**Background**

A home-appliance brand that sells online wants a robot vacuum cleaner that maps rooms with a laser scanner. Its buyers live in homes with hard floors, short carpet and pets. It is a middle-priced product, made at 100,000 a year. It travels by parcel. Most returns in this class come from hair jams, robots that get stuck, and worn parts that owners cannot replace.

**Goals**

- Clean for one hour on a charge in the normal mode, at 35 W.
- Give at least 1.8 kPa of suction at the fan, and travel at 0.25 m/s or more.
- Reach loose dirt along the skirting on both sides.
- Carry 0.2 kg of dirt in at least 0.4 litres. The owner takes the dirt out by hand, without tools and without spilling it on the way.
- Cross door sills of 15 mm.
- Stop at stairs.
- Notice a touch on furniture anywhere across the front, and tell which side it was on.
- Let the owner replace the filter, the brushes and the battery with one screwdriver.

**Constraints**

- Pass under furniture that stands 110 mm above the floor.
- Turn on the spot in a gap of 400 mm, soft bristles aside.
- Weigh no more than 3.5 kg.
- Charge on the brand's existing dock. It offers 24 V and up to 1 A on two contacts, 78 mm apart between centres, which touch the robot's underside near its front.
- Survive a drop of 0.8 m in its retail box, on any face.
- Meet IEC 60335-2-2 for household vacuum cleaners.

## Design

**What the brief loads**

I budget 3.0 kg. That puts about 10 N on each driven wheel and 9 N on a front caster. The hard cases are the 15 mm sill, hair, and a blow on the scanner's cover in a parcel. Heights below count from the flat underside, which rides 8 mm above the floor.

**Fitting the machine into a 400 mm gap**

1. **Round body, 330 mm across.** The wheels' axis lies 9 mm behind the centre, so a turn on the spot sweeps 2 × (165 + 9) = 348 mm. A square body that turns in 400 mm could be only 400/√2 = 283 mm wide, which leaves less room for roller and bin.

2. **Heavy parts ahead, dirt behind.** The battery lies in front and the bin at the rear. A full bin, 2 N at about 96 mm behind the axle, takes about 1.6 N off the caster's 9 N, so the robot stays on three points. The bin pulls out rearward after a 4 mm press on its latch. A bin lifted from above would need a hinged lid in the top panel.

3. **Scanner on top.** Its cover ends at 89, so 97 mm above the floor. The cover stands on three finned pillars, each in a 2 mm deep collar that takes side blows off its screw. Each fin is about 10 mm wide at the scan plane and 36 mm from the axis, so it hides about 15° from the laser and another 15° from the camera beside it. I chose these six blind sectors for a cover that should survive parcels; mapping with them and the boxed drop are to be tested.

**Picking up dirt and keeping it**

4. **Two side brushes.** One would serve only one wall. Each stands 97.3 mm off the middle and sweeps about 79 mm, some 11 mm past the rim.

5. **Roller, 142 mm long, in a fixed tunnel.** Its axis is 20 mm above the floor. Tufts of 21.5 mm radius press 1.5 mm and flaps of 21 mm press 1 mm. A floating head would follow rugs better, but it needs a flexible throat.

6. **Air path.** Dirt goes through the roller's throat into the bin. Air leaves through the filter, passes over the roller to the fan and goes out at the left vents. Foam 3 mm thick is squeezed to 2.1 mm at the bin's mouths. A rubber flap falls shut behind the inlet when the air stops, and the bin's front swings down to empty it.

**Driving over sills**

7. **One gear pair for wheels, brushes and roller.** Wheels and side brushes use four stages of 12 to 33 teeth, module 0.6: (33/12)⁴ = 57.2. The roller uses two such reductions and an idler, 7.56 to 1. Eight gear designs make all 24 gears.

| Axis | Needed | Available |
|---|---|---|
| Wheel | 10 N × √(31² − 16²) mm = 0.27 N m at a 15 mm sill | 0.02 × 0.85/1.3 × 57.2 × 0.66 = 0.49 N m at the current limit |
| Roller | 0.065 N m, estimated | 0.08 × 2.75/6 × 7.56 × 0.73 = 0.20 N m at the current limit |
| Side brush | 0.04 N m, estimated | 0.006 × 57.2 × 0.66 = 0.23 N m at stall |

 The last wheel mesh carries 0.5 N m / 9.9 mm = 50 N. On a 4.8 mm face, with a form factor of about 0.33, that is 50/(4.8 × 0.6 × 0.33) = 53 MPa in acetal. A 2.5 mm face, as in the faster stages, would see 101 MPa and strip. The output turns in an 8 mm sintered bush.

8. **Swinging wheel arms.** A fixed axle would lose grip when the belly rides on a sill. A 50 mm arm droops 31° and lets the wheel down 50 × sin 31° = 26 mm. Its spring presses the tyre down with 5 N when riding. Traction lifts the body by 31/50 = 0.62 N per newton, so the body stays on its stops up to (10 − 5)/0.62 = 8 N a wheel. The rated pull is 0.13/0.031 = 4.2 N.

**Feeling furniture and edges**

9. **Floating bumper.** Four pins in diamond pockets let it go 4 mm back and 2 mm sideways. One switch on each side, turned outward by 45°, tells where it hit. A stop under each switch takes the blow before the plunger bottoms.

10. **Three downward sensors**, one in front and one on each side. The side ones look down 77 mm ahead of the tyres' contact, 0.26 s at full speed. The front one has only 35 mm to the caster's contact, 0.12 s, in which the robot must brake. A switch at each arm stops the wheels when one of them drops.

**Power and leads**

11. **Bought parts:** motors, fan, scanner, battery, filter, switches, bushes, pins and screws. Four cells give 14.4 V × 2.6 Ah = 37 Wh. All drives at their limits and the electronics draw about 8.3 A, so the fuse is 10 A. The charger has its own limits and reads the pack's thermistor.

12. **Every lead plugs into one main board** over the battery. The wheel leads leave at the arm's pivot, where they move least. The shell's three leads go into upright sockets through 28 × 20 mm windows, which the top panel then covers.

**How the pieces are made**

- Chassis, ducts and housings: moulded ABS. Shell, panel and bumper: moulded PC-ABS for blows. Walls are mostly 2 to 2.5 mm with 0.6° of draft; steel that shuts on steel leans 3.5°.
- Gear cases and arms: moulded glass-filled nylon, for stiff pin seats. Meshing gears alternate acetal and nylon.
- Bin: moulded smoked polycarbonate, so that the owner sees the dirt.
- Tyres and buffer: moulded rubber. Roller flaps: TPE moulded over the core.
- Seals: die-cut foam. Leaf spring and charging pads: stamped. Guard wires: bent. Caster stem: cold-headed.

At this volume moulds pay, and they put bosses, clips and bearing seats into the same pieces.

**Order of assembly**

1. Fit pads, lenses, cliff boards, speaker, bump switches, caster and leaf spring to the chassis.
2. Screw in the tunnel, the roller drive and the brush drives.
3. Lay the wheel arms in their saddles, close the housings and hook the springs.
4. Add fan, exhaust, duct, boards and front frame.
5. Slide in the bin, screw the shell on from below and plug in its leads.
6. Push on the bumper, then fit panel and bumper strip.
7. Insert roller, guard, battery, hatch and side brushes.

For service, the guard unlatches by hand and the filter's lid snaps off. The hatch has two screws and each side brush one, all cross-recessed.

**Check against the brief**

- One hour at 35 W: 37.4/35 = 1.07 h on the rated capacity. Not shown even with a new pack, since the cut-off and the 2.4 A draw may use up the 7%; a discharge test must settle it. An aged pack, or full suction at about 50 W, falls short and needs cells of more than 2.6 Ah.
- 1.8 kPa: met at 14.4 V by the fan's 2 kPa rating; losses to the floor are to be tested. Not shown at 12 V, near the end of a charge: if speed follows voltage, 2 × (12/14.4)² = 1.4 kPa. The fan's winding must hold 20,900 rpm there.
- 0.25 m/s: met, 90 rpm on a tyre of 31 mm radius gives 0.29 m/s.
- Both skirtings: met where the rim runs within 11 mm of the wall.
- Dirt: about half a litre, estimated; 0.2 kg and spilling are to be tested. Emptying without tools is met.
- 15 mm sill: the wheels' torque suffices. The chassis's front edge is 15.3 mm above the floor and the bumper strip's lip 15.2 mm. Without its bevel the ramp ahead of the caster would end at 14.5 mm, and a lip 2.6 mm deep would hang at 14.8 mm. The lip is 2.2 mm deep, which costs the strip about a quarter of its stiffness up and down. Missed all the same on a square edge: the slope lifts the front by only about 3 mm before the caster meets the edge, and the caster's axle, 10 mm above the floor, is then still below it. Slope and caster must be reworked together: the slope's height and angle, the wheel's size and its place. The model doesn't have this change yet. Rounded sills are to be tested, also for the tyres' grip on the edge and for the caster's small wheel of 10 mm radius.
- Stairs: to be tested. Nothing looks down behind the robot, so it could back over a step and fall on someone. Its software must let it back only over floor that it has just crossed, or up to 0.3 m straight off the dock. Its rear then ends 0.33 + 0.3 = 0.63 m from the dock, and the manual must keep the dock at least 1 m away from steps. The model holds neither rule yet.
- Touch and side: to be tested.
- Owner service: met, filter and roller by hand, side brushes and battery with one cross-head screwdriver.
- Hair: to be tested. Flanges at the roller's ends and felt washers at the side brushes shield the bearings.
- 110 mm: met, 97 mm. 400 mm: met, 348 mm. 3.5 kg: met on the 3.0 kg estimate.
- Dock: spacing and supply met, pads at 78 mm for 24 V and 1 A. Their height, about 9 mm above the floor, must be checked against the dock's drawing.
- Boxed drop and IEC 60335-2-2: to be tested.
- Middle price: not costed; parts and moulds need quotes before release.

The weak spots are the last wheel mesh, at 53 MPa in a stall, and the fixed roller on uneven rugs. The stall needs a life test, the roller a pick-up test on rugs.

design.py (build123d, millimetres) builds the pieces and their assembly, and ends with product, the parts list, where each made piece names the folder of its shop programs. Its other words: bodies: what moves as one, the first standing still; joins: how the copies of a body hold; joints: a tree, each at 0 in the pose drawn; stops: copies that meet at the end of a range; couples: gears, screws, belts and cables; followers: pushed along until they touch; rolls: how it runs on the floor; springs: their two ends; cables: drawn only; order: each copy with the way it comes from, and how far; show: about six seconds of the product at work; along: threaded on before the wire is fixed; bends: pressed aside as the other moves; limbs: a latch, tab or flap that bends as part of its piece; yearly: how many are made in a year; spec: the ratings, loads, sizes and flows of such a product; drives: what moves each axis; tools: tool points with their payload. Part 1 of 4:

FILE: design.py
"""Round robot vacuum cleaner with a laser scanner, two side brushes, a roller and a rear dust bin."""

import math
from functools import cache

from build123d import *


# x is the robot's left, y its rear. Heights count from the flat underside, the belly.
WALL = 2
CASING = 2.5  # walls of chassis, shell, bumper and bin
DRAFT = 0.6  # degrees
SLOPE = math.tan(math.radians(DRAFT))
SHUT_OFF = 3.5  # degrees, of edges along which the mould's halves shut on each other
COVE, SMALL_COVE = 1.2, 0.8  # inside corners, half the wall: of walls of 2 to 2.5, and of thinner ones
GATE_SINK = 0.6  # depth of a hollow that takes a gate's vestige
# The small radii at short ribs, lips and steps are left out
CUT = Mode.SUBTRACT
SIDES = (1, -1)  # left, right

# Thread-forming screws: pilot, clearance hole, boss
PILOT, CLEAR, BOSS = 2.1, 3, 5.6  # for 2.6
SMALL_PILOT, SMALL_CLEAR, SMALL_BOSS = 1.7, 2.5, 4.8  # for 2.2

# Body
BODY_R = 163.3
FRONT_R = 150  # the chassis ends here behind the bumper
SPLIT_Y = 5  # shell and full rim begin
RIM_Z = 14.5
BELLY = [(0, 0), (116, 0), (149, 7), (BODY_R, 12.5)]  # radius, height
SILL_RAMP = [(0, -0.8), (116, -0.8), (146.5, 5.67), (149.5, 7.5), (BODY_R, 14)]  # ahead of the caster; bevelled in front to clear a 15 mm edge
FLOOR = [(0, CASING), (115.8, CASING), (148.3, 9.5), (160.5, RIM_Z)]
TOP_Z = 66.5
CEILING = TOP_Z - CASING
TOWERS = [(59, -121), (-59, -121), (119, 87), (-119, 87), (145.3, -12), (-145.3, -12), (-67, -21), (69, -37)]
TOWER_Z, TOWER_D, TOWER_BORE = 52, 10, 7
LABEL = (-45.5, 45.5, -27, 0)
SHELF_R, SHELF_Z = 152.6, 11.6
TONGUE_R, TONGUES, TONGUE_ARC = 157.3, (54, 74.5), 8  # the bumper's strip hooks under them
FRAME_ARC, FRAME_R, FRAME_WINDOWS, FRAME_WINDOW_Z = 114, 133, (-17, -8.5, 0, 8.5, 17), 42
BAFFLE_R, BAFFLE_Z, BAFFLE_NOSE, WALL_EYE = (138, 155), 31.8, 4.4, 3.4  # between each wall sensor's lamp and receiver
RIB_T = 1.4  # at the top of a rib
RIBS = [((65, -56.5), (99, -56.5), 22), ((59, -117), (59, -96), 44), ((60.5, -125), (65, -134), 22), ((36, -96), (18, -106), 16), 
        ((116.5, 84), (116.5, 43.5), 19.4), ((115, 87), (104.5, 87), 50), ((123, 87), (134.5, 85), 50), ((139.5, 8), (156, 9.5), 22), ((139.5, 36), (152.5, 41), 22),
        ((101, 43.5), (101, 69.5), 19.4), ((31.4, -130), (34.5, -144.6), 22), ((29, -127), (20, -123), 20)]  # from, to, top; on both sides
MIDDLE_RIBS = [((-58, -55), (-65.5, -25), 40), ((-63, -19), (-52, -6), 22), ((-52, -6), (-2, -6), 15), ((-16, -55), (-16, -6), 14), ((-70, -22.5), (-99, -25.5), 22),
               ((64, -55), (67.8, -41), 40), ((69, -33), (69, -3), 19.4), ((69, -22), (99, -22), 19.4), ((46, -3), (99, -3), 14), ((80, -22), (99, 4), 19.4), ((-102.5, 72), (-129.2, 64), 48)]

# Shell, panel, turret and button
STEP_R, LEDGE_Z = 139.4, 63.4
FLANGE_Y = -11  # at its foot, the shell reaches this far in behind the bumper's ends
PANEL_R, PANEL_T = 154, 3
ROOF_RIB_T, ROOF_RIB_Z = 1.6, 58
ROOF_RIBS_ALONG = [(13, -61, -14), (36, -61, -14), (56, -104, -14), (76, -94, 66), (96, -61, 66), (116, -61, 66), (134, 12, 66)]  # x on both sides, from y, to y
ROOF_RIBS_ACROSS = [(-82, 56, 76), (-61, 0, 116), (-44, 0, 124), (-14, 0, 132), (12, 50, 140), (39, 76, 148), (66, 0, 142)]  # y, from x, to x on both sides
PANEL_SCREWS, SHELL_SCREWS = TOWERS[:4], TOWERS[4:]
CUPS, CUP_FLOOR = [(TOWERS[:2], TOWER_Z + CASING), (TOWERS[2:4], TOWER_Z)], 1.6  # the panel's bosses stand in them: places, foot
SERVICE_WINDOW = (28, 20)  # under the panel, over each upright socket of the main board
LEAD_Z, ROCKER_LEAD, SCANNER_LEAD_X = 60.8, (-86, 25, -52), 6  # the shell's leads lie in notches of its ribs: x, rear y, front y
LIDAR_AT = (0, 25)
LIDAR_Z, LIDAR_FOOT_T, LIDAR_FOOT_R, LIDAR_FEET = 61, 2.7, 41, (45, 120, 225, 315)
DRUM_R = 31
PILLAR_R, PILLARS, TURRET_Z = 36, (90, 210, 330), 89
PILLAR_FIN, PILLAR_SOCKET = 16, 2  # width under the cap, depth in the shell's collar
SHELL_GATE = (0, LIDAR_AT[1] - PILLAR_R)
BUTTON_AT, BUTTON_D = (0, -125), 14
BUTTON_BOARD_Z, BUTTON_PITCH = 54.4, 26
ROCKER_ANGLE, ROCKER_Z = -99, 32  # from straight ahead
VENTS, VENT_Z = range(57, 83, 5), (24, 50)

# Long-stroke microswitch 12.8 x 6.5 x 5.8: it trips at 0.8 of its 2.1 mm, and is pressed to halfway between the two
SWITCH, SWITCH_PITCH, SWITCH_PEG, PLUNGER_X = (12.8, 6.5, 5.8), 6.5, 1.9, -1.5
PLUNGER_FREE, PLUNGER_STROKE, SWITCH_PRESS = 7.2, 2.1, 1.5
TAG_COM, TAG_NO, TAG_NC = -5.08, 0, 5.08  # common, normally open, normally closed

# Bumper
BUMPER_END, BUMPER_TRAVEL, BUMPER_Z = -1, 4, 11.2
LIP_R, LIP_Z = 143.6, 66.2
GUIDE_R, GUIDE_D, GUIDES = 147.8, 4, (-60, -20, 20, 60)
STRIP_SCREW_R, STRIP_SCREWS = 159.5, [s * a for a in (10.3, 27.2, 46.3, 65.5, 83) for s in SIDES]
STRIP_RIBS = [s * a for a in (0, 7, 13.5, 19, 24, 31, 37, 43, 50, 56, 62, 70, 75, 80, 87) for s in SIDES][1:]
STRIP_Z, BUMPER_BOSS_Z = 9.4, 19
STRIP_NOTCH, STRIP_NOTCH_ARC = 63.5, 11  # round the side cliff sensors
WINDOW_X, WINDOW_Z = 128.5, (24, 48.4)
WINDOW_T, WINDOW_LAP = 3.8, (21.2, 51.2)
BUFFER_R, BUFFER_Z = 165, (12.5, 23.5)
FINGER_R, FINGER_ANGLE, FINGER_W, BUMP_Z = 150.2, 34, 8.4, 13
BUMP_SLANT = 45  # each switch looks outward, so that a blow on one flank works that side's alone
BUMP_GAP = BUMPER_TRAVEL * math.cos(math.radians(BUMP_SLANT)) - SWITCH_PRESS
FINGER_STOP_W, FINGER_GAP_Z = 4, SHELF_Z - 0.5  # the stop under each switch, and the rim's height under the finger
LEAF_T, LEAF_Y, LEAF_Z, LEAF_BEND_R = 0.2, -149.95, (12, 21), 1.5
LEAF_ROOT, LEAF_ARM, LEAF_ANGLE, LEAF_NECK = 4.8, 27, 10, 8
LEAF_SCREW = (0, -133, 25.5)

# Underside fittings
CASTER_Y, CASTER_WELL_R, CASTER_ROOF, CASTER_BOSS_Z = -117.5, 20, 18.2, 26
CASTER_TRAIL, CASTER_AXLE_Z, CASTER_WHEEL_R, CASTER_WHEEL_W = 9, 2, 10, 17
CASTER_POCKET_Z, STEM_D = 13, 4
CASTER_THROAT = 2.3  # keeps the 2.5 axle in its seats
PAD_AT, PAD_TILT = (39, -118.5, 1), 10
PAD_SIZE, PAD_T, PAD_LEG, PAD_SEAT, PAD_FOLD = (20.5, 17.5), 0.4, 13, 3.4, 3
CLIFFS = [(0, -143.7, 0), (129.5, -68, 242.5), (-129.5, -68, -62.5)]  # x, y, turn
CLIFF_SIZE, CLIFF_SEAT, CLIFF_Z, CLIFF_SCREW, CLIFF_EYE = (21, 7.6), 9, 13.2, 15.5, 4.3
LENS_GATE_X = 8.8
HATCH_X, HATCH_Y, HATCH_EAR = 65.3, (-96, -54.5), (31, -102.5)
HATCH_SCREWS = [(s * 24.2, -98.6) for s in SIDES]
HATCH_TAB_X, HATCH_TAB_W, HATCH_TAB_Y = 48, 10, -52.3
POCKET, POCKET_Z = (-63.5, 63.5, -94.5, -56), 41
BATTERY = (72, 37, 37)
BRUSH_AT, BRUSH_PHASE = (97.3, -88.5), -7
BOWL_R, BOWL_Z = (29.3, 24.5), 7.5  # each side brush turns in a bowl of the belly: radius at its rim and at its floor, depth
RECESS_R, RECESS_Z = 13.3, 12.5

# Gearing: one module and one tooth pair for all five drives
MODULE, PINION_Z, WHEEL_Z, IDLER_Z, SHIFT, BACKLASH = 0.6, 12, 33, 30, 0.35, 0.06
STAGE = WHEEL_Z / PINION_Z
CENTRES = MODULE * (PINION_Z + WHEEL_Z) / 2
FACE, WIDE_FACE, GEAR_GAP = 2.5, 4.8, 0.3
PLANES = (1.9, 7, 9.8, 12.6)  # underside of each stage, from the output up
CASE_WALL, CASE_R, CASE_Z = 1.5, 12.3, 15.5
PIN_D, PIN_L, GEAR_BORE, PIN_BOSS = 2, 14, 2.1, 4.8
PIN_FLOORS, LID_FLOOR, PIN_SKIN = (2.9, 1.2, -1.8), 15.9, 1.2  # the pins stop on the case's floors, and end 0.7 or more short of the lid's
GEAR_GATE_R = 4.2
PIN_SLOT = 0.4  # a slot for a pin is this much longer than wide
LID_LIP = (1.3, 1.5)  # width, height
BUSH, BUSH_Z = (8, 12, 8), -6.5
SQUARE, SQUARE_Z = 5.5, (-13, -6.8)
HUB_FACE, HUB_HOLE = -17, 3.2
CAN_D, CAN_SCREW = 24.4, 8.5  # motors of the 320 and 370 sizes: M2 at 17 mm
WHEEL_MOTOR_L, BRUSH_MOTOR_L = 30.8, 18.5
ROLLER_CAN_D, ROLLER_CAN_SCREW, ROLLER_MOTOR_L = 27.7, 8, 47  # 395 size: M2.5 at 16 mm

# Wheel module
TYRE_R, TYRE_W, RIM_R, TREAD, TREADS = 31, 16, 28, 1.3, 24
TYRE_LIP_R, TYRE_LIP = 25.3, 1.3
TYRE_KEY, TYRE_KEYS = (1, 3, 5), 6  # depth, width, length
ARM_X, PIVOT_Y, PIVOT_Z, DROOP = 118.5, -41, 23, 31
ARM_CHORDS = (30, 10, -10, -30)  # from gear to gear
ARM_SCREWS = [(3.5, 17.9), (46.4, 17.9), (58.1, -10.4), (25, -7)]
CUP_D, CUP_L, STUB_D = 28, 22, 8
HORN_Y, HORN_TOP, HOOK_Z = (7, 11), 32.5, 29.5  # from the pivot at full droop
WELL = (99.5, 138.2, -55.9, 42)
ROOF_Z, HOOD, HOOD_Z = 45.5, (119, -14, 32), 55
SLOT_X = 99.8  # leaves the tyre 1.6
WELL_SCREWS = [(113, -62.7), (107, 48.8), (131, 48.8)]
WELL_PILOT_Z = (5.8, 5.8, 8)  # where their pilots end: the last stands over the mop plate's seat
SPRING_X, SPRING_END, SPRING_D, SPRING_WIRE = 131.5, 35.2, 6.5, 0.6
EYE_R, EYE_T, EYE_HOLE, HORN_RELIEF = 2.2, 1.8, 1.4, 0.3  # the eyes of the spring's loops
DROP_SWITCH_X = 121

# Side brush
BRUSH_CASE_Z = 18
BRUSH_GEARS = [(0, 0), (0, CENTRES), (CENTRES, CENTRES), (CENTRES, 0), (0, 0)]
BRUSH_SCREWS = [(6.75, -16), (-16, 6.75), (24.8, 24.8)]
HUB_R, HUB_ARM_R, HUB_ARM_W, HUB_ARM_T, HUB_KNEE = 12.3, 25.5, 5.4, 3.4, 9
TUFT_DROOP, TUFT_L, TUFT_D, TUFT_ROOT, TUFT_Z = 23, 59, 2.2, 5, -18.8

# Roller and guard
ROLLER_Y, ROLLER_Z, ROLLER_R, ROLLER_HALF = 36, 12, 21.5, 71  # the floor lies 20 below the axis: tufts and flaps press on it
CORE_R, CORE_HEX, ROWS, TWIST, ROW_ANGLE = 11, 14, 4, 80, 33
RIDGE, TUFT_LAG, ROW_TUFT_D, ROW_TUFT_DEPTH = 1.2, 27, 2, 2.5
ROW_TUFTS = [s * x for x in (*(2.8 + 5.6 * k for k in range(4)), *(30.5 + 5.2 * k for k in range(8))) for s in SIDES]
CHANNEL = (7.5, 16)  # half angles of the flap's channel at its floor and at its mouth
FLAP_R, FLAP_T = 21, (2.4, 1)  # thickness at root and tip
BAND_R, BAND_L = (10.4, 13), 2  # the rubber bands that join the flaps round both ends of the core
PEG, PLUG_L = 5, 10
CORE_GATE_R = 9  # on the core's idle end
GUARD, MOUTH = (-82, 88, 10, 68.5), (-72, 72, 16, 56.5)
GUARD_Z, GUARD_FRONT_Z, GUARD_BAR_Z, GUARD_SEAT = -4.5, -0.4, -1.5, 5
GUARD_SCREWS = [(x, 61.3) for x in (-64, -21.3, 21.3, 64)]
GUARD_STEP = (81.5, 84.5)  # the raised part falls to a flat rim at the wide end
SCRAPER_LIP = (50.6, -8)
LATCH_X, LATCH_W, BARB_X, GUARD_TAB_X = 44.3, 21, 8, 50
LATCH_BEAM, LATCH_SLIT = 20, 0.8  # on each side of a finger tab
WIRE_X, WIRE_D, WIRE_Y = 25, 1, (13.2, 58.5)
HOOD_R, HOUSING_X = 22.5, 78.2
HOUSING_SCREWS, HOUSING_BOSS_Z = [(-70, 4), (70, 4), (94, 58), (-87.5, 63.5)], 7.5
BULGE = (-100.5, 41, 34)  # outer end, middle, radius
ROLLER_CASE_X, ROLLER_CASE_Z, ROLLER_LINE = -83, 9.9, 35
ROLLER_LUGS, ROLLER_LUG_Z = [(-17, 0), (54, 8)], 5
ROLLER_PAD, ROLLER_PIN_FLOOR = 1.8, 12.8
DRIVE_BUSH, DRIVE_BUSH_Z, DRIVE_BOSS = (10, 13, 4), -2.2, 15.8

# Fan and duct
FAN_AT, FAN_Z, FAN_EAR_R, FAN_EARS = (22, -21), (16, 38.5), 35, (140, 210, 330)
GROMMET_HOLE, GROMMET_BORE, GROMMET_D, GROMMET_T, GROMMET_FLANGE = 8, 5, 12, 1.5, 1.8
FAN_SEAT_Z, FAN_WASHER_Z, WASHER_T = FAN_Z[0] - GROMMET_FLANGE, FAN_Z[0] + GROMMET_T + GROMMET_FLANGE - 0.4, 0.8  # the washer squeezes the grommet
SPOUT, SPOUT_L, SPOUT_RIM = (-13, 7, 23, 34), 37, 3.5  # the fan's outlet in y and z
DUCT_Z, DUCT_WALL, OUTLET_X = (40.5, 53.3), WALL, (20, 76)
DUCT_SCREWS, DUCT_EAR_T = [(3, 36), (72, 30)], 3
EXHAUST_X, EXHAUST_Y, EXHAUST_Z, EXHAUST_WALL, EXHAUST_R = (60.8, 81, 96.2, 108, 128), (-16.7, 10.7, 54, 68.3, 83.3), (19.5, 53.4), 1.6, 159.6
EXHAUST_SCREWS, EXHAUST_EAR_W = [(88, -22), (116.5, 49.5)], 8.4
MUFFLER_T = 6
SEAL_T, SEAL_W, SEAL_GAP = 3, 4, 2.1  # the foam is squeezed by 30 %

# Bin
BAY_Y, BAY_Z = (68.8, 71.3), 57.8
BAY_SIDE = [(101.8, BAY_Y[1]), (104.8, 106), (127.8, 122)]
BIN_Y, BIN_Z, BIN_GAP, BIN_TRAVEL = 72.8, 58, 0.4, 95
BIN_BELLY = [(0, 0), (110, 0), (BODY_R, 12.5)]
INLET = (-50, 50, 12, 26)
DOOR, DOOR_T, DOOR_GAP, DOOR_SWING = (-88, 88, 5, 36.8), 2.4, 0.3, 97  # the opening for emptying
KNUCKLE_Z, KNUCKLE_R, CHEEK_Z = 7.5, 2.2, 10.2
SILL_LAND = 4  # the sill is sunk for the door's seal; a land at each end stops the open door
SEAT_X, SEAT_Z = DOOR[1] - SILL_LAND, KNUCKLE_Z - KNUCKLE_R - SEAL_GAP
NICHE_X, NICHE_Y, BAND_X = 94, 103, 97  # the side walls step in for the door's catches, over a band of the floor
EAR_X, EAR_T, EAR_Z, EAR_L, EAR_BEND = 96.4, 1.6, (19, 33), 24, 5
CATCH_Y, CATCH_X, CATCH_W, RIDGE_X = 17, 95.1, 6, 95.6  # the hook lies this far behind the bin's front
VALVE, VALVE_T, VALVE_SWING = (-52, 52, 10.2, 30.6), 0.6, 75  # the rubber flap behind the inlet
BIN_GATE = (0, 105)
BLOCK_X, BLOCK_Y, BLOCK_Z = 26.5, 138, 18
BLOCK_TOP, BLOCK_RIB_X = BLOCK_Z - 0.8, 17  # the block's ribs seat on two pads; its rim and its gate stand free
TAIL_AT, TAIL_R, TAIL_W = (147, 9.5), 4.5, 6
TRAY, TRAY_Z = (-78, 78, BIN_Y + CASING, 122), 31
TRAY_OPENING = (TRAY[0] - 2.5, TRAY[1] + 2.5, BIN_Y + CASING, TRAY[3] + 2.5)
TRAY_Y = (TRAY[2] + TRAY[3]) / 2
LID_CATCH_X, LID_CATCH_Z, LID_CATCH_W = 84, 50.8, 8
LID_SEAL, LID_SEAL_T, LID_SEAL_GAP = (TRAY[0] + 1.7, TRAY[1] - 1.7, TRAY[2] + 3.2, TRAY[3] - 1.7), 1, 0.7  # its opening
GRIP_X, GRIP_W, GRIP_Y, GRIP_Z = 58, 22, (130, 139), 53  # finger wells under the filter lid's tabs
FILTER_H, GASKET = 10, (2, 8)
LATCH_Z, LATCH_TRAVEL, HOOK_Y, LATCH_SPRING_Y = 40, 4, (148, 154.5), 149
SKIRT_Z = 60.4

# Boards
BOARD_T = 1.6
MAIN_AT, MAIN_SIZE, MAIN_Z = (0, -84), (132, 62), 48
MAIN_HOLES = [(s * 53.5, y) for y in (-6, 22) for s in SIDES]
PLUGS = {"charge": (0, -90), "sensors": (-24, -90), "button": (24, -90), "front cliff": (38, -90),
         "switch": (-44.5, 90), "roller": (-19, 90), "speaker": (-10.5, 90), "fan": (-1, 90), "scanner": (11.5, 90),
         **{f"{hand} {name}": (y, turn) for hand, turn in (("left", 0), ("right", 180)) for name, y in (("bump", -19.5), ("brush", -11.5), ("cliff", -2), ("wheel", 11.5), ("drop", 23.5))}}  # place along the edge, way it faces
UPRIGHT, UPRIGHT_INSET = ("switch", "scanner", "button"), 4  # the sockets of the shell's leads
SERIES = {"roller": "XH", "speaker": "GH", "battery": "VH", **dict.fromkeys(("switch", "button", "cliff", "bump", "drop"), "ZH")}  # of JST, else PH: no plug fits a socket with other pins
PITCH = {"PH": 2, "XH": 2.5, "ZH": 1.5, "GH": 1.25, "VH": 3.96}
PACK_PLUG = (-52.5, 8)  # under the main board, in reach through the battery's hatch
SENSOR_PLUG, CLIFF_PLUG, ENCODER_PLUG = (-19, 9.5), (-8, 0), (0, -7.2)
SENSOR_Y, SENSOR_Z = -137, 30
SENSOR_HOLES = [(s * 31, 9) for s in SIDES]
ENCODER_D, ENCODER_T, TERMINAL_X, SHAFT_HOLE, TAG_HOLE = 24, 1, 9, 3, 1.8
SPEAKER_AT, SPEAKER_D = (-129, 66, 36), 28  # its back lies on a rib behind the right vents


def polar(r, angle, at=(0, 0)):
    return (at[0] + r * math.cos(math.radians(angle)), at[1] + r * math.sin(math.radians(angle)))


def ahead(r, angle):
    """A point at an angle from straight ahead, toward the robot's left."""
    return polar(r, angle - 90)


def chain(angles, steps):
    points = [(0, 0)]
    for angle, step in zip(angles, steps):
        points.append(polar(step, angle, points[-1]))
    return points


ARM_GEARS = chain(ARM_CHORDS, [CENTRES] * 4)  # motor, three compound gears, axle
ARM_L = ARM_GEARS[-1][0]
ROLLER_GEARS = chain([ROLLER_LINE] * 3, [MODULE * ((WHEEL_Z + IDLER_Z) / 2 - SHIFT), MODULE * ((PINION_Z + IDLER_Z) / 2 + SHIFT), CENTRES])  # output, idler, compound gear, motor
ROLLER_LID_SCREWS = [polar(13.9, ROLLER_LINE + 90, ROLLER_GEARS[k]) for k in (0, 3)] + [polar(13.9, ROLLER_LINE - 90, ROLLER_GEARS[1])]
AXLE = polar(ARM_L, -DROOP, (PIVOT_Y, PIVOT_Z))
LIFT = TYRE_R - AXLE[1]  # of the belly, with the wheels hanging
HORN_REAR = PIVOT_Y + HORN_Y[1]
HORN_FRONT = PIVOT_Y + (HORN_Y[0] - (ROOF_Z + WALL - PIVOT_Z) * math.sin(math.radians(DROOP))) / math.cos(math.radians(DROOP))
SPRING_Y = HORN_REAR + 1.2
SPRING_L = SPRING_END - SPRING_Y

# Where each unit's own frame lies in the chassis
ARM = {s: Plane((s * ARM_X, PIVOT_Y, PIVOT_Z), (0, *polar(1, -DROOP)), (s, 0, 0)).location for s in SIDES}
BRUSH = {s: Pos(s * BRUSH_AT[0], BRUSH_AT[1], BRUSH_CASE_Z) * Rot(0, 0, 45 + 45 * s) for s in SIDES}
PAD = {s: Pos(s * PAD_AT[0], *PAD_AT[1:]) * Rot(-PAD_TILT, 0, 0) for s in SIDES}
CLIFF = [Pos(x, y) * Rot(0, 0, turn) for x, y, turn in CLIFFS]
ROLLER_CASE = Plane((ROLLER_CASE_X, ROLLER_Y, ROLLER_Z), (0, -1, 0), (-1, 0, 0)).location
ROCKER = Plane((*ahead(BODY_R + 0.08, ROCKER_ANGLE), ROCKER_Z), (0, 0, 1), (*ahead(1, ROCKER_ANGLE), 0))
FROM_FRONT = Plane.XZ  # sketch in x and z; its depth runs toward -y


# ---------------------------------------------------------------- sketches and drafted features
def outline(points, r=0):
    """A polygon with corners of radius r; a third number gives a corner a radius of its own."""
    with BuildSketch() as sketch:
        Polygon(*[p[:2] for p in points], align=None)
        for p in points:
            if radius := (p[2] if len(p) > 2 else r):
                fillet(sketch.vertices().sort_by_distance((p[0], p[1], 0))[0], radius)
    return sketch.face()


def rect(x0, x1, y0, y1, r=0):
    return outline([(x0, y0), (x1, y0), (x1, y1), (x0, y1)], r)


def centred(w, h, r=0, at=(0, 0)):
    return rect(at[0] - w / 2, at[0] + w / 2, at[1] - h / 2, at[1] + h / 2, r)


def grown(box, by):
    return (box[0] - by, box[1] + by, box[2] - by, box[3] + by)


def flipped(points, s=-1):
    return [(s * p[0], *p[1:]) for p in points]


def wrapped(circles):
    """The outline of a band round circles (x, y, r), given anticlockwise."""
    normals = []
    for a, b in zip(circles, circles[1:] + circles[:1]):
        normals.append(math.degrees(math.atan2(b[1] - a[1], b[0] - a[0]) - math.acos((a[2] - b[2]) / math.dist(a[:2], b[:2]))))
    with BuildSketch() as sketch:
        with BuildLine():
            for k, c in enumerate(circles):
                start, end, after = normals[k - 1], normals[k], circles[(k + 1) % len(circles)]
                ThreePointArc(polar(c[2], start, c), polar(c[2], start + (end - start) % 360 / 2, c), polar(c[2], end, c))
                Line(polar(c[2], end, c), polar(after[2], end, after))
        make_face()
    return sketch.face()


def trimmed(face, r):
    """What lies of a face within r of the robot's axis."""
    with BuildSketch() as sketch:
        add(face)
        with Locations(Rot(0, 0, -90)):
            Circle(r, mode=Mode.INTERSECT)
    return sketch.face()


def prism(face, z0, z1, draft=DRAFT, on=Plane.XY):
    """A sketch extruded from z0 to z1, narrowing by the draft."""
    solid = Solid.extrude(face, (0, 0, abs(z1 - z0)))
    if draft:
        solid = solid.draft([f for f in solid.faces() if abs(f.normal_at().Z) < 0.5], Plane.XY, draft)
    return on.offset(z0).location * (solid if z1 > z0 else solid.mirror(Plane.XY))


def pad(faces, z0, z1, mode=Mode.ADD, draft=DRAFT, on=Plane.XY):
    add([prism(face, z0, z1, draft, on) for face in (faces if isinstance(faces, list) else [faces])], mode=mode)


def cone(at, d, z0, z1, draft=DRAFT, on=Plane.XY):
    """A round post from z0, where it is d across, to z1, narrowing by the draft."""
    height, plane = abs(z1 - z0), Plane((at[0], at[1], z0), (1, 0, 0), (0, 0, z1 - z0))
    solid = Solid.make_cone(d / 2, d / 2 - height * math.tan(math.radians(draft)), height, plane) if draft else Solid.make_cylinder(d / 2, height, plane)
    return on.location * solid


def posts(points, d, z0, z1, mode=Mode.ADD, draft=DRAFT, on=Plane.XY):
    add([cone(at, d, z0, z1, draft, on) for at in points], mode=mode)


def bosses(points, d, z0, z1):
    """Posts that are d across at their free end z1."""
    posts(points, d + 2 * SLOPE * abs(z1 - z0), z0, z1)


def holes(points, d, z0, z1, on=Plane.XY):
    posts(points, d, z0, z1, CUT, 0, on)


def bores(points, d, mouth, end, slope=0):
    """Cored holes with a lead-in at the mouth."""
    way = math.copysign(1, end - mouth)
    profile = [(0, mouth - way * 0.1), (d / 2 + 0.4, mouth - way * 0.1), (d / 2, mouth + way * 0.3), (d / 2 - slope * abs(end - mouth), end), (0, end)]
    add([turned(profile, at) for at in points], mode=CUT)


def pilots(points, d, mouth, end):
    """Drafted holes for thread-forming screws, d across in the middle of the thread."""
    bores(points, d + 0.05, mouth, end, math.tan(math.radians(0.52)))


def turned(profile, at=(0, 0), arc=360, start=0):
    """A profile of (radius, height) revolved about an upright axis."""
    return Pos(at[0], at[1]) * Rot(0, 0, start) * Solid.revolve(Plane.XZ * outline(profile), arc, Axis.Z)


def along_x(profile, x0, x1):
    """A profile in y and z, drawn from x0 to x1."""
    return prism(outline(profile) if isinstance(profile, list) else profile, x0, x1, 0, Plane.YZ)


def block(x0, x1, y0, y1, z0, z1):
    return Solid.make_box(x1 - x0, y1 - y0, z1 - z0, Plane((x0, y0, z0)))


def notch(y, z, r, top):
    """A U in y and z with a flared mouth at top: a saddle that a journal drops into."""
    flare = 0.08 * abs(top - z)
    with BuildSketch() as sketch:
        with Locations((y, z)):
            Circle(r)
        add(outline([(y - r, z), (y + r, z), (y + r + flare, top), (y - r - flare, top)]))
    return sketch.face()


def creases(shape, inside=True):
    """The edges along which two faces meet in a sharp inside corner, or in a sharp outside one, each with its two faces."""
    sides = {}
    for face in shape.faces():
        for edge in face.edges():
            sides.setdefault(edge, []).append((edge, face))
    for (edge, first), (_, second) in (pair for pair in sides.values() if len(pair) == 2):
        turn = first.normal_at(edge @ 0.5).cross(second.normal_at(edge @ 0.5)).dot(edge % 0.5)
        if turn * (-1 if inside else 1) > 0.5:
            yield edge, (first, second)


def corners(shape, inside=True):
    return ShapeList(edge for edge, _ in creases(shape, inside))


def rounded(core, r, mouth):
    """A core with its outside edges rounded, all but those round its mouth, which lies at that height."""
    return core.solid().fillet(r, corners(core, False).filter_by(lambda e: abs(e.center().Z - mouth) > 0.05))


def coves(shape, r, shortest):
    """Radii for the upright inside corners between flat walls. Each runs out a hair within its two walls, and reaches down into the floor."""
    fills = []
    for edge, faces in creases(shape):
        foot, top = sorted((edge @ 0, edge @ 1), key=lambda p: p.Z)
        a, b = (face.normal_at(foot) for face in faces)
        upright = top.Z - foot.Z > max(shortest, 0.99 * edge.length) and foot.Z > CASING
        if upright and abs(a.dot(b)) < 0.5 and all(face.geom_type == GeomType.PLANE for face in faces):
            up, out = (top - foot).normalized(), (a + b) / (1 + a.dot(b))
            centre = foot - up * 1.5 + out * (r - 0.03)
            arc = Edge.make_three_point_arc(centre - a * r, centre - out.normalized() * r, centre - b * r)
            back = Wire.make_polygon([centre - b * r, centre - b * (r + 0.2), centre - out * (r + 0.2), centre - a * (r + 0.2), centre - a * r], False)
            fills.append(Solid.extrude(Face(Wire([arc, *back.edges()])), up * (edge.length + 1.2)))
    return fills


def spot(place, x=0, y=0, z=0):
    return tuple((place * Pos(x, y, z)).position)


ORIGIN = [(0, 0)]
BRUSH_BOSSES = [spot(BRUSH[s], *p)[:2] for s in SIDES for p in BRUSH_SCREWS]
ROLLER_BOSSES = [spot(ROLLER_CASE, x, y, ROLLER_LUG_Z) for x, y in ROLLER_LUGS]
CLIFF_BOSSES = [spot(place, CLIFF_SCREW)[:2] for place in CLIFF]
FAN_BOSSES = [polar(FAN_EAR_R, a, FAN_AT) for a in FAN_EARS]
MAIN_BOSSES = [(MAIN_AT[0] + x, MAIN_AT[1] + y) for x, y in MAIN_HOLES]
PACK_WINDOW = (MAIN_AT[0] + PACK_PLUG[0], MAIN_AT[1] + PACK_PLUG[1])
SENSOR_BOSSES = [(x, SENSOR_Y + y) for x, y in SENSOR_HOLES]
LIDAR_BOSSES = [polar(LIDAR_FOOT_R, a, LIDAR_AT) for a in LIDAR_FEET]
PILLAR_HOLES = [polar(PILLAR_R, a, LIDAR_AT) for a in PILLARS]
BUTTON_BOSSES = [(BUTTON_AT[0] + s * BUTTON_PITCH / 2, BUTTON_AT[1]) for s in SIDES]
STRIP_BOSSES = [ahead(STRIP_SCREW_R, a) for a in STRIP_SCREWS]
GUIDE_PINS = [ahead(GUIDE_R, a) for a in GUIDES]
FINGER = {s: Pos(*ahead(FINGER_R, s * FINGER_ANGLE)) * Rot(0, 0, 180 + s * BUMP_SLANT) for s in SIDES}
BUMP = {s: FINGER[s] * Pos(-PLUNGER_X, -PLUNGER_FREE - BUMP_GAP, BUMP_Z) for s in SIDES}
DROP = {s: Pos(s * DROP_SWITCH_X, HORN_REAR - HORN_RELIEF + PLUNGER_FREE - SWITCH_PRESS + 0.03, ROOF_Z + WALL) * Rot(0, 0, 180) for s in SIDES}


def switch_pegs(place):
    return [spot(place, s * SWITCH_PITCH / 2)[:2] for s in SIDES]


def series(plug):
    return SERIES.get(plug.split()[-1], "PH")


def plug_mouth(name):
    """Where a socket of the main board meets the board's edge, or the middle of an upright one."""
    along, turn = PLUGS[name]
    x, y = polar(1, turn)
    edge = (along, y * MAIN_SIZE[1] / 2) if turn % 180 else (x * MAIN_SIZE[0] / 2, along)
    return polar(-UPRIGHT_INSET * (name in UPRIGHT), turn, edge)


# ---------------------------------------------------------------- chassis
def under(profile, lift=0):
    """All that lies below a turned underside."""
    last = profile[-1]
    return turned([(0, -30), (last[0] + 4, -30), (last[0] + 4, last[1] + 1.2 + lift), (last[0] + 0.5, last[1] + 0.15 + lift), *[(r, z + lift) for r, z in profile[-2::-1]]], start=90)


def bay(gap=0):
    """The plan of the bin's bay, made larger all round by gap."""
    (x0, y0), (x1, y1), (x2, y2) = BAY_SIDE
    side = [(x0 + gap, y0 - gap), (x1 + gap, y1 - gap / 2), (x2 + gap, y2 - gap / 2), (x2 + gap, 180)]
    return outline(side + flipped(side)[::-1])


def bulge(inset):
    """The swelling of the belly under the roller's gearbox."""
    x, y, r = BULGE
    return cone((y, GUARD_Z + r), 2 * (r - inset), x + inset, GUARD[0], 0, Plane.YZ)


def hatch_outline(gap):
    x, (y0, y1), (ear_x, ear_y) = HATCH_X + gap, HATCH_Y, HATCH_EAR
    side = [(x, y1 + gap, 2), (x, y0 - gap, 2), (ear_x + gap, y0 - gap, 1), (ear_x + gap, ear_y - gap, 2)]
    with BuildSketch() as sketch:
        add(outline(side + flipped(side)[::-1]))
        with Locations((0, CASTER_Y)):
            Circle(CASTER_WELL_R + 1.5 - gap, mode=CUT)
    return sketch.face()


def bowls(wall):
    """The side brushes' bowls, made larger by wall."""
    rim, floor = BOWL_R
    profile = [(0, -1), (rim + (rim - floor) / BOWL_Z + 1.2 * wall, -1), (floor + 0.55 * wall, BOWL_Z + wall, 8 + wall), (0, BOWL_Z + wall)]
    return [turned(profile, (s * BRUSH_AT[0], BRUSH_AT[1]), start=-90) for s in SIDES]


def belly_tool():
    """What the mould takes away below the chassis: the belly, less plinths and bulge, with its bowls and shallow seats."""
    facet = [(150, 45), (121, 49), (111, 66), (111, 112), (150, 112)]
    ramp = [(15, -152), (22.5, -121), (-22.5, -121), (-15, -152)]
    with BuildPart() as tool:
        add(under(BELLY))
        add([under(BELLY, 0.6) & prism(trimmed(outline(flipped(facet, s)), 148.5), -5, 20, 0) for s in SIDES])  # seats of the mop plate
        add(prism(outline(ramp), -5, 20, 0) - under(SILL_RAMP), mode=CUT)  # ramp ahead of the caster
        add(bowls(0))
        add([PAD[s] * prism(centred(PAD_SIZE[0] + 7, PAD_SIZE[1] + 6.5, 3), 5, 0, 14) for s in SIDES], mode=CUT)
        add(bulge(0), mode=CUT)
        pad(rect(*LABEL, 2.5), -1, 0.3)
    return tool.part


def pivot_seats(mouth, s=1):
    """Half of each of a wheel arm's two bearings."""
    return [along_x(notch(PIVOT_Y, PIVOT_Z, d / 2 + 0.15, mouth), s * x - 3, s * x + 3) for d, x in ((CUP_D, WELL[0] - 1), (STUB_D, WELL[1] + 1))]


def finger_gaps():
    """Where the bumper's fingers pass the front rim."""
    return [FINGER[s] * prism(rect(-8.8, 8.8, -6.8, 13.8), FINGER_GAP_Z, 30, -SHUT_OFF) for s in SIDES]


def rib(a, b, top):
    """A rib from the floor, drafted down from its top."""
    across = math.degrees(math.atan2(b[1] - a[1], b[0] - a[0])) + 90
    half = RIB_T / 2 + top * math.tan(math.radians(0.5))
    return prism(outline([polar(-half, across, a), polar(-half, across, b), polar(half, across, b), polar(half, across, a)]), 0.5, top, 0.5)


@cache
def floor_slab(sink):
    """The floor, carried on past its rim and sunk by a hair, so that a root radius runs out in it."""
    (r0, z0), (r1, z1) = FLOOR[-2:]
    return turned([(0, -5), (170, -5), *[(r, z - sink) for r, z in [(170, z0 + (z1 - z0) * (170 - r0) / (r1 - r0)), *FLOOR[-2::-1]]]], start=90)


def rooted(solid, r=COVE, level=None):
    """What stands of a wall, rib or post above the floor, or above a level face, with a radius round its root."""
    ground = floor_slab if level is None else lambda sink: block(-170, 170, -170, 170, -5, level - sink)
    root = ground(0.05) + solid
    return root.fillet(r, corners(root).filter_by(lambda e: abs((e % 0.5).Z) < 0.7)) - ground(0.02)


def twins(solid):
    return [solid, solid.mirror(Plane.YZ)]

@cache
def make_chassis():
    x0, x1, y0, y1 = grown(WELL, WALL + 0.3)
    well = prism(outline([(WELL[0], WELL[2]), (WELL[1], WELL[2], 3), (WELL[1], WELL[3]), (WELL[0], WELL[3])], 1.5), PIVOT_Z + 1, -5)
    well_wall = prism(outline([(x0, y0), (x1, y0, 5), (x1, y1), (x0, y1)], 4), -4, PIVOT_Z) - well
    brushes = [(s * BRUSH_AT[0], BRUSH_AT[1]) for s in SIDES]
    well_screws = WELL_SCREWS + flipped(WELL_SCREWS)
    caster = [(0, CASTER_Y)]
    ear_z = BRUSH_CASE_Z + CASE_Z - WALL
    with BuildPart() as chassis:
        # dish, with the lip that locates the shell and the low rim behind the bumper
        add(turned([(0, -8), (BODY_R, -8), (BODY_R, RIM_Z), *FLOOR[::-1]], start=90))
        add(turned([(156.7, 12), (160.7, 12), (160.6, RIM_Z + 2.8), (158.9, RIM_Z + 2.8), (158.8, 13.75, 1), (156.7, 12.85)], arc=171, start=4.5))
        pad([outline(flipped([(148, SPLIT_Y - 1), (160, SPLIT_Y - 1), (160, SPLIT_Y + 2.4), (148, SPLIT_Y + 2.4)], s)) for s in SIDES], 0, RIM_Z - 0.1)
        add(prism(rect(-170, 170, -170, SPLIT_Y), -10, 30) - cone((0, 0), 2 * FRONT_R - 2, SHELF_Z + 10, -11), mode=CUT)
        r0 = FRONT_R - CASING
        wall = turned([(r0 - 2.2, 0), (FRONT_R - 0.3, 0), (FRONT_R - 0.1, SHELF_Z), (FRONT_R - 0.25, PIVOT_Z), (r0 - 0.05, PIVOT_Z), (r0 - 0.2, 9.25, 1.5), (r0 - 2.2, 8.75)], arc=188, start=176)
        ledge = lambda r: [(FRONT_R - 1, SHELF_Z), (r, SHELF_Z), (r, SHELF_Z + WALL), (FRONT_R - 1, SHELF_Z + WALL)]
        tongues = [turned(ledge(TONGUE_R), arc=TONGUE_ARC, start=s * a - 90 - TONGUE_ARC / 2) for a in TONGUES for s in SIDES]
        root = [(FRONT_R - 0.16, SHELF_Z + WALL, 1), (FRONT_R - 0.18, SHELF_Z + 2 * WALL), (FRONT_R - 1, SHELF_Z + 2 * WALL)]
        shelf = turned(ledge(SHELF_R)[:3] + root, start=90) + tongues - [block(-170, 170, 3, 170, 0, 30), block(-36, 36, -170, 0, 0, 30)]
        gaps = [place * prism(rect(-8, 20, -5, 5), 30, CLIFF_Z - 0.1) for place in CLIFF] + finger_gaps()
        gaps.append(CLIFF[0] * prism(rect(8, 20, -8, 0), 30, CLIFF_Z - 0.1))  # the front board's end passes right through the rim
        add(wall + shelf - gaps)
        add([bowl & cone((0, 0), 2 * FRONT_R - 2.4, -5, 20, 0) for bowl in bowls(CASING)])
        add(bulge(WALL) & block(-110, 0, 0, 70, -10, CASING + 0.1), mode=CUT)
        # wheel wells and the bin's bay
        at_rim = prism(outline([(133, -70), (170, -70), (170, -28), (x1 - 1, -28), (x1 - 1, y0 + 3.5), (x1 - 3.5, y0 + 1), (133, y0 + 1)]), -5, 20, 0)
        no_floor = [*twins(at_rim), bulge(WALL - 0.1)]
        add([twin - no_floor for twin in twins(rooted(well_wall))])
        add(twins(well_wall))
        add([rib((x, y), (x, y - math.copysign(5.5, y)), PIVOT_Z - 1) for x, y in well_screws])
        pad([centred(5, 7, 0, (x - math.copysign(3.5, x), y)) for x, y in TOWERS[4:6]], -4, PIVOT_Z - 0.5)
        add(rooted(prism(trimmed(bay(BAY_Y[1] - BAY_Y[0] + 0.1), 166), -4, BAY_Z)) & cone((0, 0), 320.2, -4, BAY_Z + 1))
        add([twin for ends in RIBS for twin in twins(rooted(rib(*ends), SMALL_COVE))] + [rooted(rib(*ends), SMALL_COVE) for ends in MIDDLE_RIBS])
        add(rooted(turned([(24.4, 0), (26.4, 0), (26.2, FAN_Z[0] - 1), (24.6, FAN_Z[0] - 1)], FAN_AT, 300, 210), 1))
        # pockets that open downward, and the seats beside them
        add(rooted(rounded(prism(rect(*grown(POCKET, CASING), 3.5), -4, POCKET_Z + CASING), 2.5, -4), 3, CASING))  # its wide root covers the hatch's rebate
        pad(rect(-HATCH_EAR[0] - 2, HATCH_EAR[0] + 2, HATCH_EAR[1] - 2, HATCH_Y[0], 3), -4, 2 * WALL)
        add(rooted(rounded(cone(caster[0], 2 * (CASTER_WELL_R + WALL), -4, CASTER_ROOF + WALL), 2.5, -4)))
        add([rooted(rounded(cone(at, 2 * (RECESS_R + 1.6), -4, RECESS_Z + WALL), 2, -4), 1, BOWL_Z + CASING) for at in brushes])
        add([place * prism(centred(CLIFF_SIZE[0] + 3.6, CLIFF_SIZE[1] + 3.6, 4), -4, CLIFF_Z) for place in CLIFF])
        add([PAD[s] * prism(centred(PAD_SIZE[0] + 9, PAD_LEG + 6, 2), -1, PAD_SEAT, 14) for s in SIDES])
        pad(rect(GUARD[0] + 1, GUARD[1] + 2.1, GUARD[2] - 2.1, BAY_Y[0] + 1), -4, GUARD_SEAT)
        add([rooted(cone(at, TOWER_D + 0.2, -4, TOWER_Z), 1) for at in TOWERS[:4] + TOWERS[6:]])
        posts(TOWERS[4:6], TOWER_D + 0.2, -4, TOWER_Z)  # these two stand in the rim
        add(rooted(rib((SPEAKER_AT[0], 56), (SPEAKER_AT[0], 86), 49), SMALL_COVE))
        add([BUMP[s] * prism(centred(SWITCH[0], 3.6, 1), -4 - BUMP_Z, 0) for s in SIDES])
        # each finger lands on a stop before its switch bottoms; the stop's foot runs into the rim
        stop = lambda front, top: prism(rect(PLUNGER_X - FINGER_STOP_W / 2, PLUNGER_X + FINGER_STOP_W / 2, 0, front), BELLY[2][1] - BUMP_Z, top - BUMP_Z)
        add([BUMP[s] * (stop(PLUNGER_FREE - SWITCH_PRESS, BUMP_Z) + stop(PLUNGER_FREE, FINGER_GAP_Z)) for s in SIDES])
        # screw bosses: places, foot, top, end of the pilot
        groups = [*[([p], -4, PIVOT_Z, end) for p, end in zip(well_screws, 2 * WELL_PILOT_Z)], *[([p], -2, ear_z, BOWL_Z + 5) for p in BRUSH_BOSSES], (HOUSING_SCREWS, -2, HOUSING_BOSS_Z, 0.9), (EXHAUST_SCREWS, -2, EXHAUST_Z[0], 4),
                  (SENSOR_BOSSES, -2, SENSOR_Z, 7), (MAIN_BOSSES, POCKET_Z, MAIN_Z, POCKET_Z + 1.2), ([LEAF_SCREW[:2]], CASTER_ROOF, LEAF_SCREW[2], CASTER_ROOF + 1),
                  *[([p[:2]], -4, p[2], 1.5) for p in ROLLER_BOSSES]]
        free = [*HOUSING_SCREWS, *EXHAUST_SCREWS, *MAIN_BOSSES, ROLLER_BOSSES[1][:2], LEAF_SCREW[:2]]  # with room for a root radius
        roofs = {POCKET_Z: POCKET_Z + CASING, CASTER_ROOF: CASTER_ROOF + WALL}
        screw_bosses = [(p, foot, cone(p, BOSS + 2 * SLOPE * (top - foot), foot, top)) for points, foot, top, _ in groups for p in points]
        add([rooted(boss, 1, roofs.get(foot)) if p in free else boss for p, foot, boss in screw_bosses])
        add([rooted(cone(at, GROMMET_BORE + 2.6 + 2 * SLOPE * (FAN_SEAT_Z + 2), -2, FAN_SEAT_Z), 1) for at in FAN_BOSSES])
        posts(FAN_BOSSES, GROMMET_BORE, FAN_SEAT_Z - 1, FAN_WASHER_Z)  # stand in the fan's grommets
        bosses(HATCH_SCREWS, BOSS, 0, 11.5)
        bosses(CLIFF_BOSSES, SMALL_BOSS, -4, CLIFF_Z)
        add(rooted(cone(caster[0], STEM_D + 4 + 2 * SLOPE * (CASTER_BOSS_Z - CASTER_ROOF), CASTER_ROOF, CASTER_BOSS_Z), 1, CASTER_ROOF + WALL))
        posts([p for s in SIDES for p in switch_pegs(BUMP[s])], SWITCH_PEG, BUMP_Z - 1, BUMP_Z + 3, draft=0)
        add(coves(chassis.part, 0.9, 9.5))  # where the ribs meet each other and the walls
        # the underside and its openings
        add(belly_tool(), mode=CUT)
        room = prism(bay(0.6), BAY_Z + 1, -6)
        add(room.fillet(COVE, room.edges().filter_by(lambda e: e.center().Y < BAY_Y[1] + 1 and abs((e % 0.5).Z) > 0.9)), mode=CUT)
        add(prism(hatch_outline(0.15), -1, WALL, 0), mode=CUT)
        ribs = [prism(centred(1.6, 50, 0, (s * (BATTERY[0] / 2 + 1.2), -75)), POCKET_Z + 1, POCKET_Z - 14) for s in SIDES]
        add(rounded(prism(rect(*POCKET, 1.5), 0, POCKET_Z) - ribs, SMALL_COVE, 0), mode=CUT)
        pad(centred(12, 16, 1, PACK_WINDOW), POCKET_Z + CASING + 0.1, POCKET_Z - 0.1, CUT)  # for the battery's plug
        add(tab_slots(), mode=CUT)
        add(rounded(cone(caster[0], 2 * CASTER_WELL_R + 0.1, -4, CASTER_ROOF), 1, -4), mode=CUT)
        bores(caster, STEM_D + 0.2, CASTER_ROOF, CASTER_BOSS_Z + 1)
        add([rounded(cone(at, 2 * RECESS_R + 0.1, -5, RECESS_Z), SMALL_COVE, -5) for at in brushes], mode=CUT)
        holes(brushes, BUSH[1] + 3.5, 0, RECESS_Z + 3)
        add([place * prism(centred(*CLIFF_SIZE, 3), -1, CLIFF_SEAT) for place in CLIFF], mode=CUT)
        add([place * prism(centred(5.2, 5.4, 1, (s * CLIFF_EYE, 0)), CLIFF_Z + 1, CLIFF_SEAT - 1) for place in CLIFF for s in SIDES], mode=CUT)  # a baffle stands between lamp and receiver
        add([place * cone((s * LENS_GATE_X, 0), 2.4, CLIFF_SEAT - 0.1, CLIFF_SEAT + GATE_SINK, 10) for place in CLIFF for s in SIDES], mode=CUT)  # for the lens's gate, either way round
        pad([centred(1.2, PAD_LEG + 0.8, 0, (s * PAD_AT[0] + t * (PAD_SIZE[0] / 2 - 0.5), PAD_AT[1] + 0.3)) for s in SIDES for t in SIDES], 8, -3, CUT)
        add([PAD[s] * prism(centred(PAD_SIZE[0] + 2 * PAD_FOLD + 3, PAD_LEG + 3.5), PAD_SEAT + 4, PAD_SEAT, 14) for s in SIDES], mode=CUT)
        posts(TOWERS, TOWER_BORE, -1, TOWER_Z - WALL, CUT)
        holes(TOWERS, CLEAR, TOWER_Z - 3, TOWER_Z + 1)
        slot = [(SLOT_X, -30.2), (117.8, -30.2), (117.8, -39.8), (137.7, -39.8), (137.7, 21), (122, 21), (122, 39), (SLOT_X, 39)]
        pad([outline(flipped(slot, s)) for s in SIDES], 12, -6, CUT)
        pad([rect(*sorted((s * SLOT_X, s * 119)), -32.6, -31.4) for s in SIDES], -1, 1.2, CUT, 0)  # seam of the lip ahead of the tyre
        add(pivot_seats(PIVOT_Z + 1) + pivot_seats(PIVOT_Z + 1, -1), mode=CUT)
        pad(rect(GUARD[0] - 0.3, GUARD[1] + 0.3, GUARD[2] - 0.3, GUARD[3] + 0.15), -6, GUARD_SEAT + 0.01, CUT, 0.5)
        pad([centred(w, h, 0, (s * x, y)) for x, y, w, h in ((121, 51, 5, 6), (108.5, 59, 3, 13)) for s in SIDES], 9, -2, CUT)  # catches of the mop plate
        add(bay_windows(), mode=CUT)
        pad(rect(OUTLET_X[0] - 0.4, OUTLET_X[1] + 0.4, 60, 80), BAY_Z + 1, DUCT_Z[0], CUT)
        for points, _, top, end in groups:
            pilots(points, PILOT, top, end)
        pilots(FAN_BOSSES, PILOT, FAN_WASHER_Z, 2)
        pilots(HATCH_SCREWS, PILOT, WALL, 10)
        pilots(CLIFF_BOSSES, SMALL_PILOT, CLIFF_Z, 7.5)
    return chassis.part


def tab_slots():
    """For the tabs of hatch and guard."""
    hatch = [prism(centred(HATCH_TAB_W + 0.8, 4.4, 0, (s * HATCH_TAB_X, POCKET[3] + 2.1)), WALL - 0.1, POCKET_Z + 3, -SHUT_OFF) for s in SIDES]
    return hatch + [prism(centred(11, 4, 0, (s * GUARD_TAB_X, GUARD[2] - 1)), GUARD_SEAT + 1, WALL + 0.05) for s in SIDES]


def bay_windows(reach=76):
    """The suction throat and the seats of the guard's barbs in the bay's front wall."""
    windows = [rect(*INLET, 3)] + [centred(LATCH_W + 2, 3, 0, (s * LATCH_X, 4.5)) for s in SIDES]
    return [prism(face, -73, -66, 1, FROM_FRONT) + prism(face, -reach, -73, 0, FROM_FRONT) for face in windows]


def frame_room():
    r = FRONT_R - 0.25 - CASING
    return turned([(0, PIVOT_Z - 1), (r, PIVOT_Z - 1), (r - 0.33, TOWER_Z, 0.8), (0, TOWER_Z)], start=90)


def frame_windows():
    return [Rot(0, 0, a) * prism(centred(16, 14.5, 0, (0, -FRONT_R)), PIVOT_Z - 1, FRAME_WINDOW_Z, SHUT_OFF) for a in FRAME_WINDOWS]


def frame_sector():
    """The wedge between the front frame's two ends."""
    return prism(outline([(0, 0), ahead(170, -FRAME_ARC / 2), (-150, -170), (150, -170), ahead(170, FRAME_ARC / 2)]), PIVOT_Z - 1, TOWER_Z + CASING + 1, SHUT_OFF)


@cache
def make_front_frame():
    """Closes the body behind the bumper and screens the infrared sensors from each other. The front panel screws clamp it.
    Each baffle's nose reaches almost to the window, and hides the lamp's reflection in it from the receiver."""
    top, r = TOWER_Z + CASING, FRONT_R - 0.25
    with BuildPart() as frame:
        add(turned([(r, PIVOT_Z), (r - 0.35, top, 3), (FRAME_R + 0.05, top), (FRAME_R, PIVOT_Z)], start=90) & frame_sector())
        add(frame_room(), mode=CUT)
        posts(TOWERS[:2], 12.4, TOWER_Z - 2, top)
        posts(TOWERS[:2], 9.3, TOWER_Z - 2.1, TOWER_Z, CUT)
        holes(TOWERS[:2], CLEAR, TOWER_Z - 1, top + 1)
        add(frame_windows(), mode=CUT)
        holes([(s * BRUSH_AT[0], BRUSH_AT[1]) for s in SIDES], CAN_D + 2, TOWER_Z - 1, top + 1)  # pass the side brushes' motors
        blade = prism(rect(-0.9, 0.9, 1 - BAFFLE_R[1], -BAFFLE_R[0]), TOWER_Z + 0.5, BAFFLE_Z) - block(-2, 2, -170, 1.5 - r, FRAME_WINDOW_Z, top)
        nose = prism(rect(-BAFFLE_NOSE / 2, BAFFLE_NOSE / 2, -BAFFLE_R[1], 1.6 - BAFFLE_R[1]), FRAME_WINDOW_Z, BAFFLE_Z)
        add([Rot(0, 0, a) * (blade + nose) for a in FRAME_WINDOWS[::2]])
    return frame.part


@cache
def make_hatch():
    with BuildPart() as hatch:
        pad(hatch_outline(-0.15), WALL, 0, draft=0)
        add(prism(rect(*grown(POCKET, -0.5), 2), 1, 4) - prism(rect(*grown(POCKET, -1.8), 1), 5, 0))  # stiffening rim
        add([along_x([(-57.5, 1.5), (-55, 1.5), (-55, WALL), (HATCH_TAB_Y, WALL), (HATCH_TAB_Y, 3.5), (-57.5, 3.5)], s * HATCH_TAB_X - HATCH_TAB_W / 2, s * HATCH_TAB_X + HATCH_TAB_W / 2) for s in SIDES])  # tabs
        pad(rect(-50, 44, -93, -57, 4), -1, 0.2, CUT)  # seat of the warning label
        holes(HATCH_SCREWS, CLEAR, -1, 3)
        holes(HATCH_SCREWS, 5.5, -1, 0.9)
    return hatch.part


@cache
def make_battery_pad():
    with BuildPart() as foam:
        pad(centred(60, 26, 3), 0, SEAL_T, draft=0)
    return foam.part


def pad_section(folded):
    """Half of the charging pad's section through its legs; the bends have a radius of one thickness."""
    x, t = PAD_SIZE[0] / 2, PAD_T
    if folded:
        leg = [(x, PAD_SEAT, t), (x + PAD_FOLD, PAD_SEAT), (x + PAD_FOLD, PAD_SEAT + t), (x - t, PAD_SEAT + t, 2 * t)]
    else:
        leg = [(x, PAD_LEG_TOP), (x - t, PAD_LEG_TOP)]
    return [(x, -t, 2 * t), *leg, (x - t, 0, t)]


PAD_LEG_TOP = PAD_SEAT - 2 * PAD_T + PAD_FOLD + 0.75 * math.pi * PAD_T  # before it is folded


@cache
def make_charging_pad(folded=True):
    half = pad_section(folded)
    with BuildPart() as contact:
        pad(centred(PAD_SIZE[0] - 4 * PAD_T - 0.1, PAD_SIZE[1], 1.5), -PAD_T, 0, draft=0)
        pad(outline(half + flipped(half)[::-1]), -PAD_LEG / 2, PAD_LEG / 2, draft=0, on=FROM_FRONT)
    return contact.part


@cache
def make_cliff_lens():
    with BuildPart() as lens:
        pad(centred(CLIFF_SIZE[0] - 0.4, CLIFF_SIZE[1] - 0.4, 2.8), 0, -1.4, draft=0)
        pad([centred(8.6, 5, 2, (s * 4.9, 0)) for s in SIDES], -1, -3.6, draft=8)  # one lobe for the lamp, one for the receiver
    return lens.part


# ---------------------------------------------------------------- caster
@cache
def make_caster_body():
    r, top, half = CASTER_WELL_R - 1.3, CASTER_POCKET_Z + WALL, CASTER_WHEEL_W / 2 + 0.5
    with BuildPart() as body:
        add(turned([(0, -3), (r - 0.5, -3, 10), (r, top), (0, top)], start=90))
        room = turned([(0, -1.4), (r - 2.1, -1.4, 8.4), (r - 1.6, top + 1), (0, top + 1)], start=90)
        add(room - [prism(rect(-half - 2, half + 2, -6, 25), -4, top), prism(rect(-20, 20, CASTER_TRAIL - 3.3, 25), -4, 5.5)], mode=CUT)
        pad(rect(-half, half, -4, 25, 3), -4, CASTER_POCKET_Z, CUT)
        bosses(ORIGIN, STEM_D + 4, top - 1, CASTER_ROOF - 0.2)
        bores(ORIGIN, STEM_D - 0.05, CASTER_POCKET_Z, CASTER_ROOF)
        y, z, jaw = CASTER_TRAIL, CASTER_AXLE_Z, CASTER_THROAT / 2
        add(cone((y, z), 2.5, -12.3, 12.3, 0, Plane.YZ), mode=CUT)  # the axle snaps in past a throat
        add(along_x([(y - jaw, z), (y + jaw, z), (y + jaw, z - 1), (y + 1.9, -4), (y - 1.9, -4), (y - jaw, z - 1)], -12.3, 12.3), mode=CUT)
    return body.part


@cache
def make_caster_wheel():
    r, w = CASTER_WHEEL_R, CASTER_WHEEL_W / 2
    with BuildPart() as wheel:
        with BuildSketch(Plane.XZ):
            with BuildLine():
                ThreePointArc((r - 1.9, -w), (r, 0), (r - 1.9, w))
                Polyline((r - 1.9, w), (r - 3.3, w), (r - 3.5, 1), (3.2, 1), (3, w), (1.7, w), (1.35, w - 1), (1.35, 1 - w), (1.7, -w), (3, -w), (3.2, -1), (r - 3.5, -1), (r - 3.3, -w), (r - 1.9, -w))
            make_face()
        revolve(axis=Axis.Z)
    return wheel.part


STEM_L = CASTER_BOSS_Z + 2.6 - CASTER_POCKET_Z
STEM_GROOVE = (CASTER_BOSS_Z + 0.2 - CASTER_POCKET_Z, CASTER_BOSS_Z + 0.85 - CASTER_POCKET_Z)  # for a DIN 6799 clip 3.2
STEM_PROFILE = [(0, -1.4), (3, -1.4), (3.3, -1.1), (3.3, 0), (STEM_D / 2, 0), (STEM_D / 2, STEM_L - 0.4), (STEM_D / 2 - 0.4, STEM_L), (0, STEM_L)]


@cache
def make_caster_stem():
    with BuildPart() as stem:
        add(turned(STEM_PROFILE))
        add(turned([(1.6, STEM_GROOVE[0]), (3, STEM_GROOVE[0]), (3, STEM_GROOVE[1]), (1.6, STEM_GROOVE[1])]), mode=CUT)
    return stem.part


# ---------------------------------------------------------------- shell and bumper
def shoulder(inset, foot, top):
    """The side of the body from its foot up to the top, lying inset within the skin."""
    return [*[(BODY_R + 0.2 - inset - (z - BUMPER_Z) * SLOPE, z) for z in (foot, 52)], (BODY_R - 1.2 - inset, top - inset, 6 - inset)]


def drum(inset, foot, top):
    return turned([(0, foot), *shoulder(inset, foot, top), (0, top - inset)], start=90)


def shell_body(inset):
    """The shell as a solid, made smaller by inset: full at the rear, stepped down under the bumper's lip in front."""
    foot = RIM_Z - 20 * bool(inset)
    with BuildPart() as body:
        add(drum(inset, foot, TOP_Z) & prism(rect(-170, 170, SPLIT_Y + inset - 0.1, 170), foot - 1, 70))
        base, edge = (0, FRONT_R + 0.3) if inset else (LEDGE_Z - CASING, FRONT_R)
        flare = (LEDGE_Z - inset - base) * math.tan(math.radians(SHUT_OFF)) * bool(inset)
        add(turned([(0, base), (edge + flare, base), (edge, LEDGE_Z - inset), (STEP_R - inset, LEDGE_Z - inset), (STEP_R - 0.1 - inset, TOP_Z - inset), (0, TOP_Z - inset)], start=90))
        flange = [(0, foot), (158.2 - inset + (RIM_Z - foot) * SLOPE, foot), (157.7 - inset, 52), (156.4 - inset, LEDGE_Z - inset, 4.5 - inset), (0, LEDGE_Z - inset)]
        end = [(FLANGE_Y + (z - RIM_Z) * math.tan(math.radians(SHUT_OFF)), z) for z in (70, foot - 1)]
        add(turned(flange, start=90) & along_x([*end, (SPLIT_Y + 4, foot - 1), (SPLIT_Y + 4, 70)], -170, 170))  # reaches in behind the bumper's ends
    return body.part


def shell_room():
    return shell_body(CASING) + prism(bay(1.2), 10, SKIRT_Z)
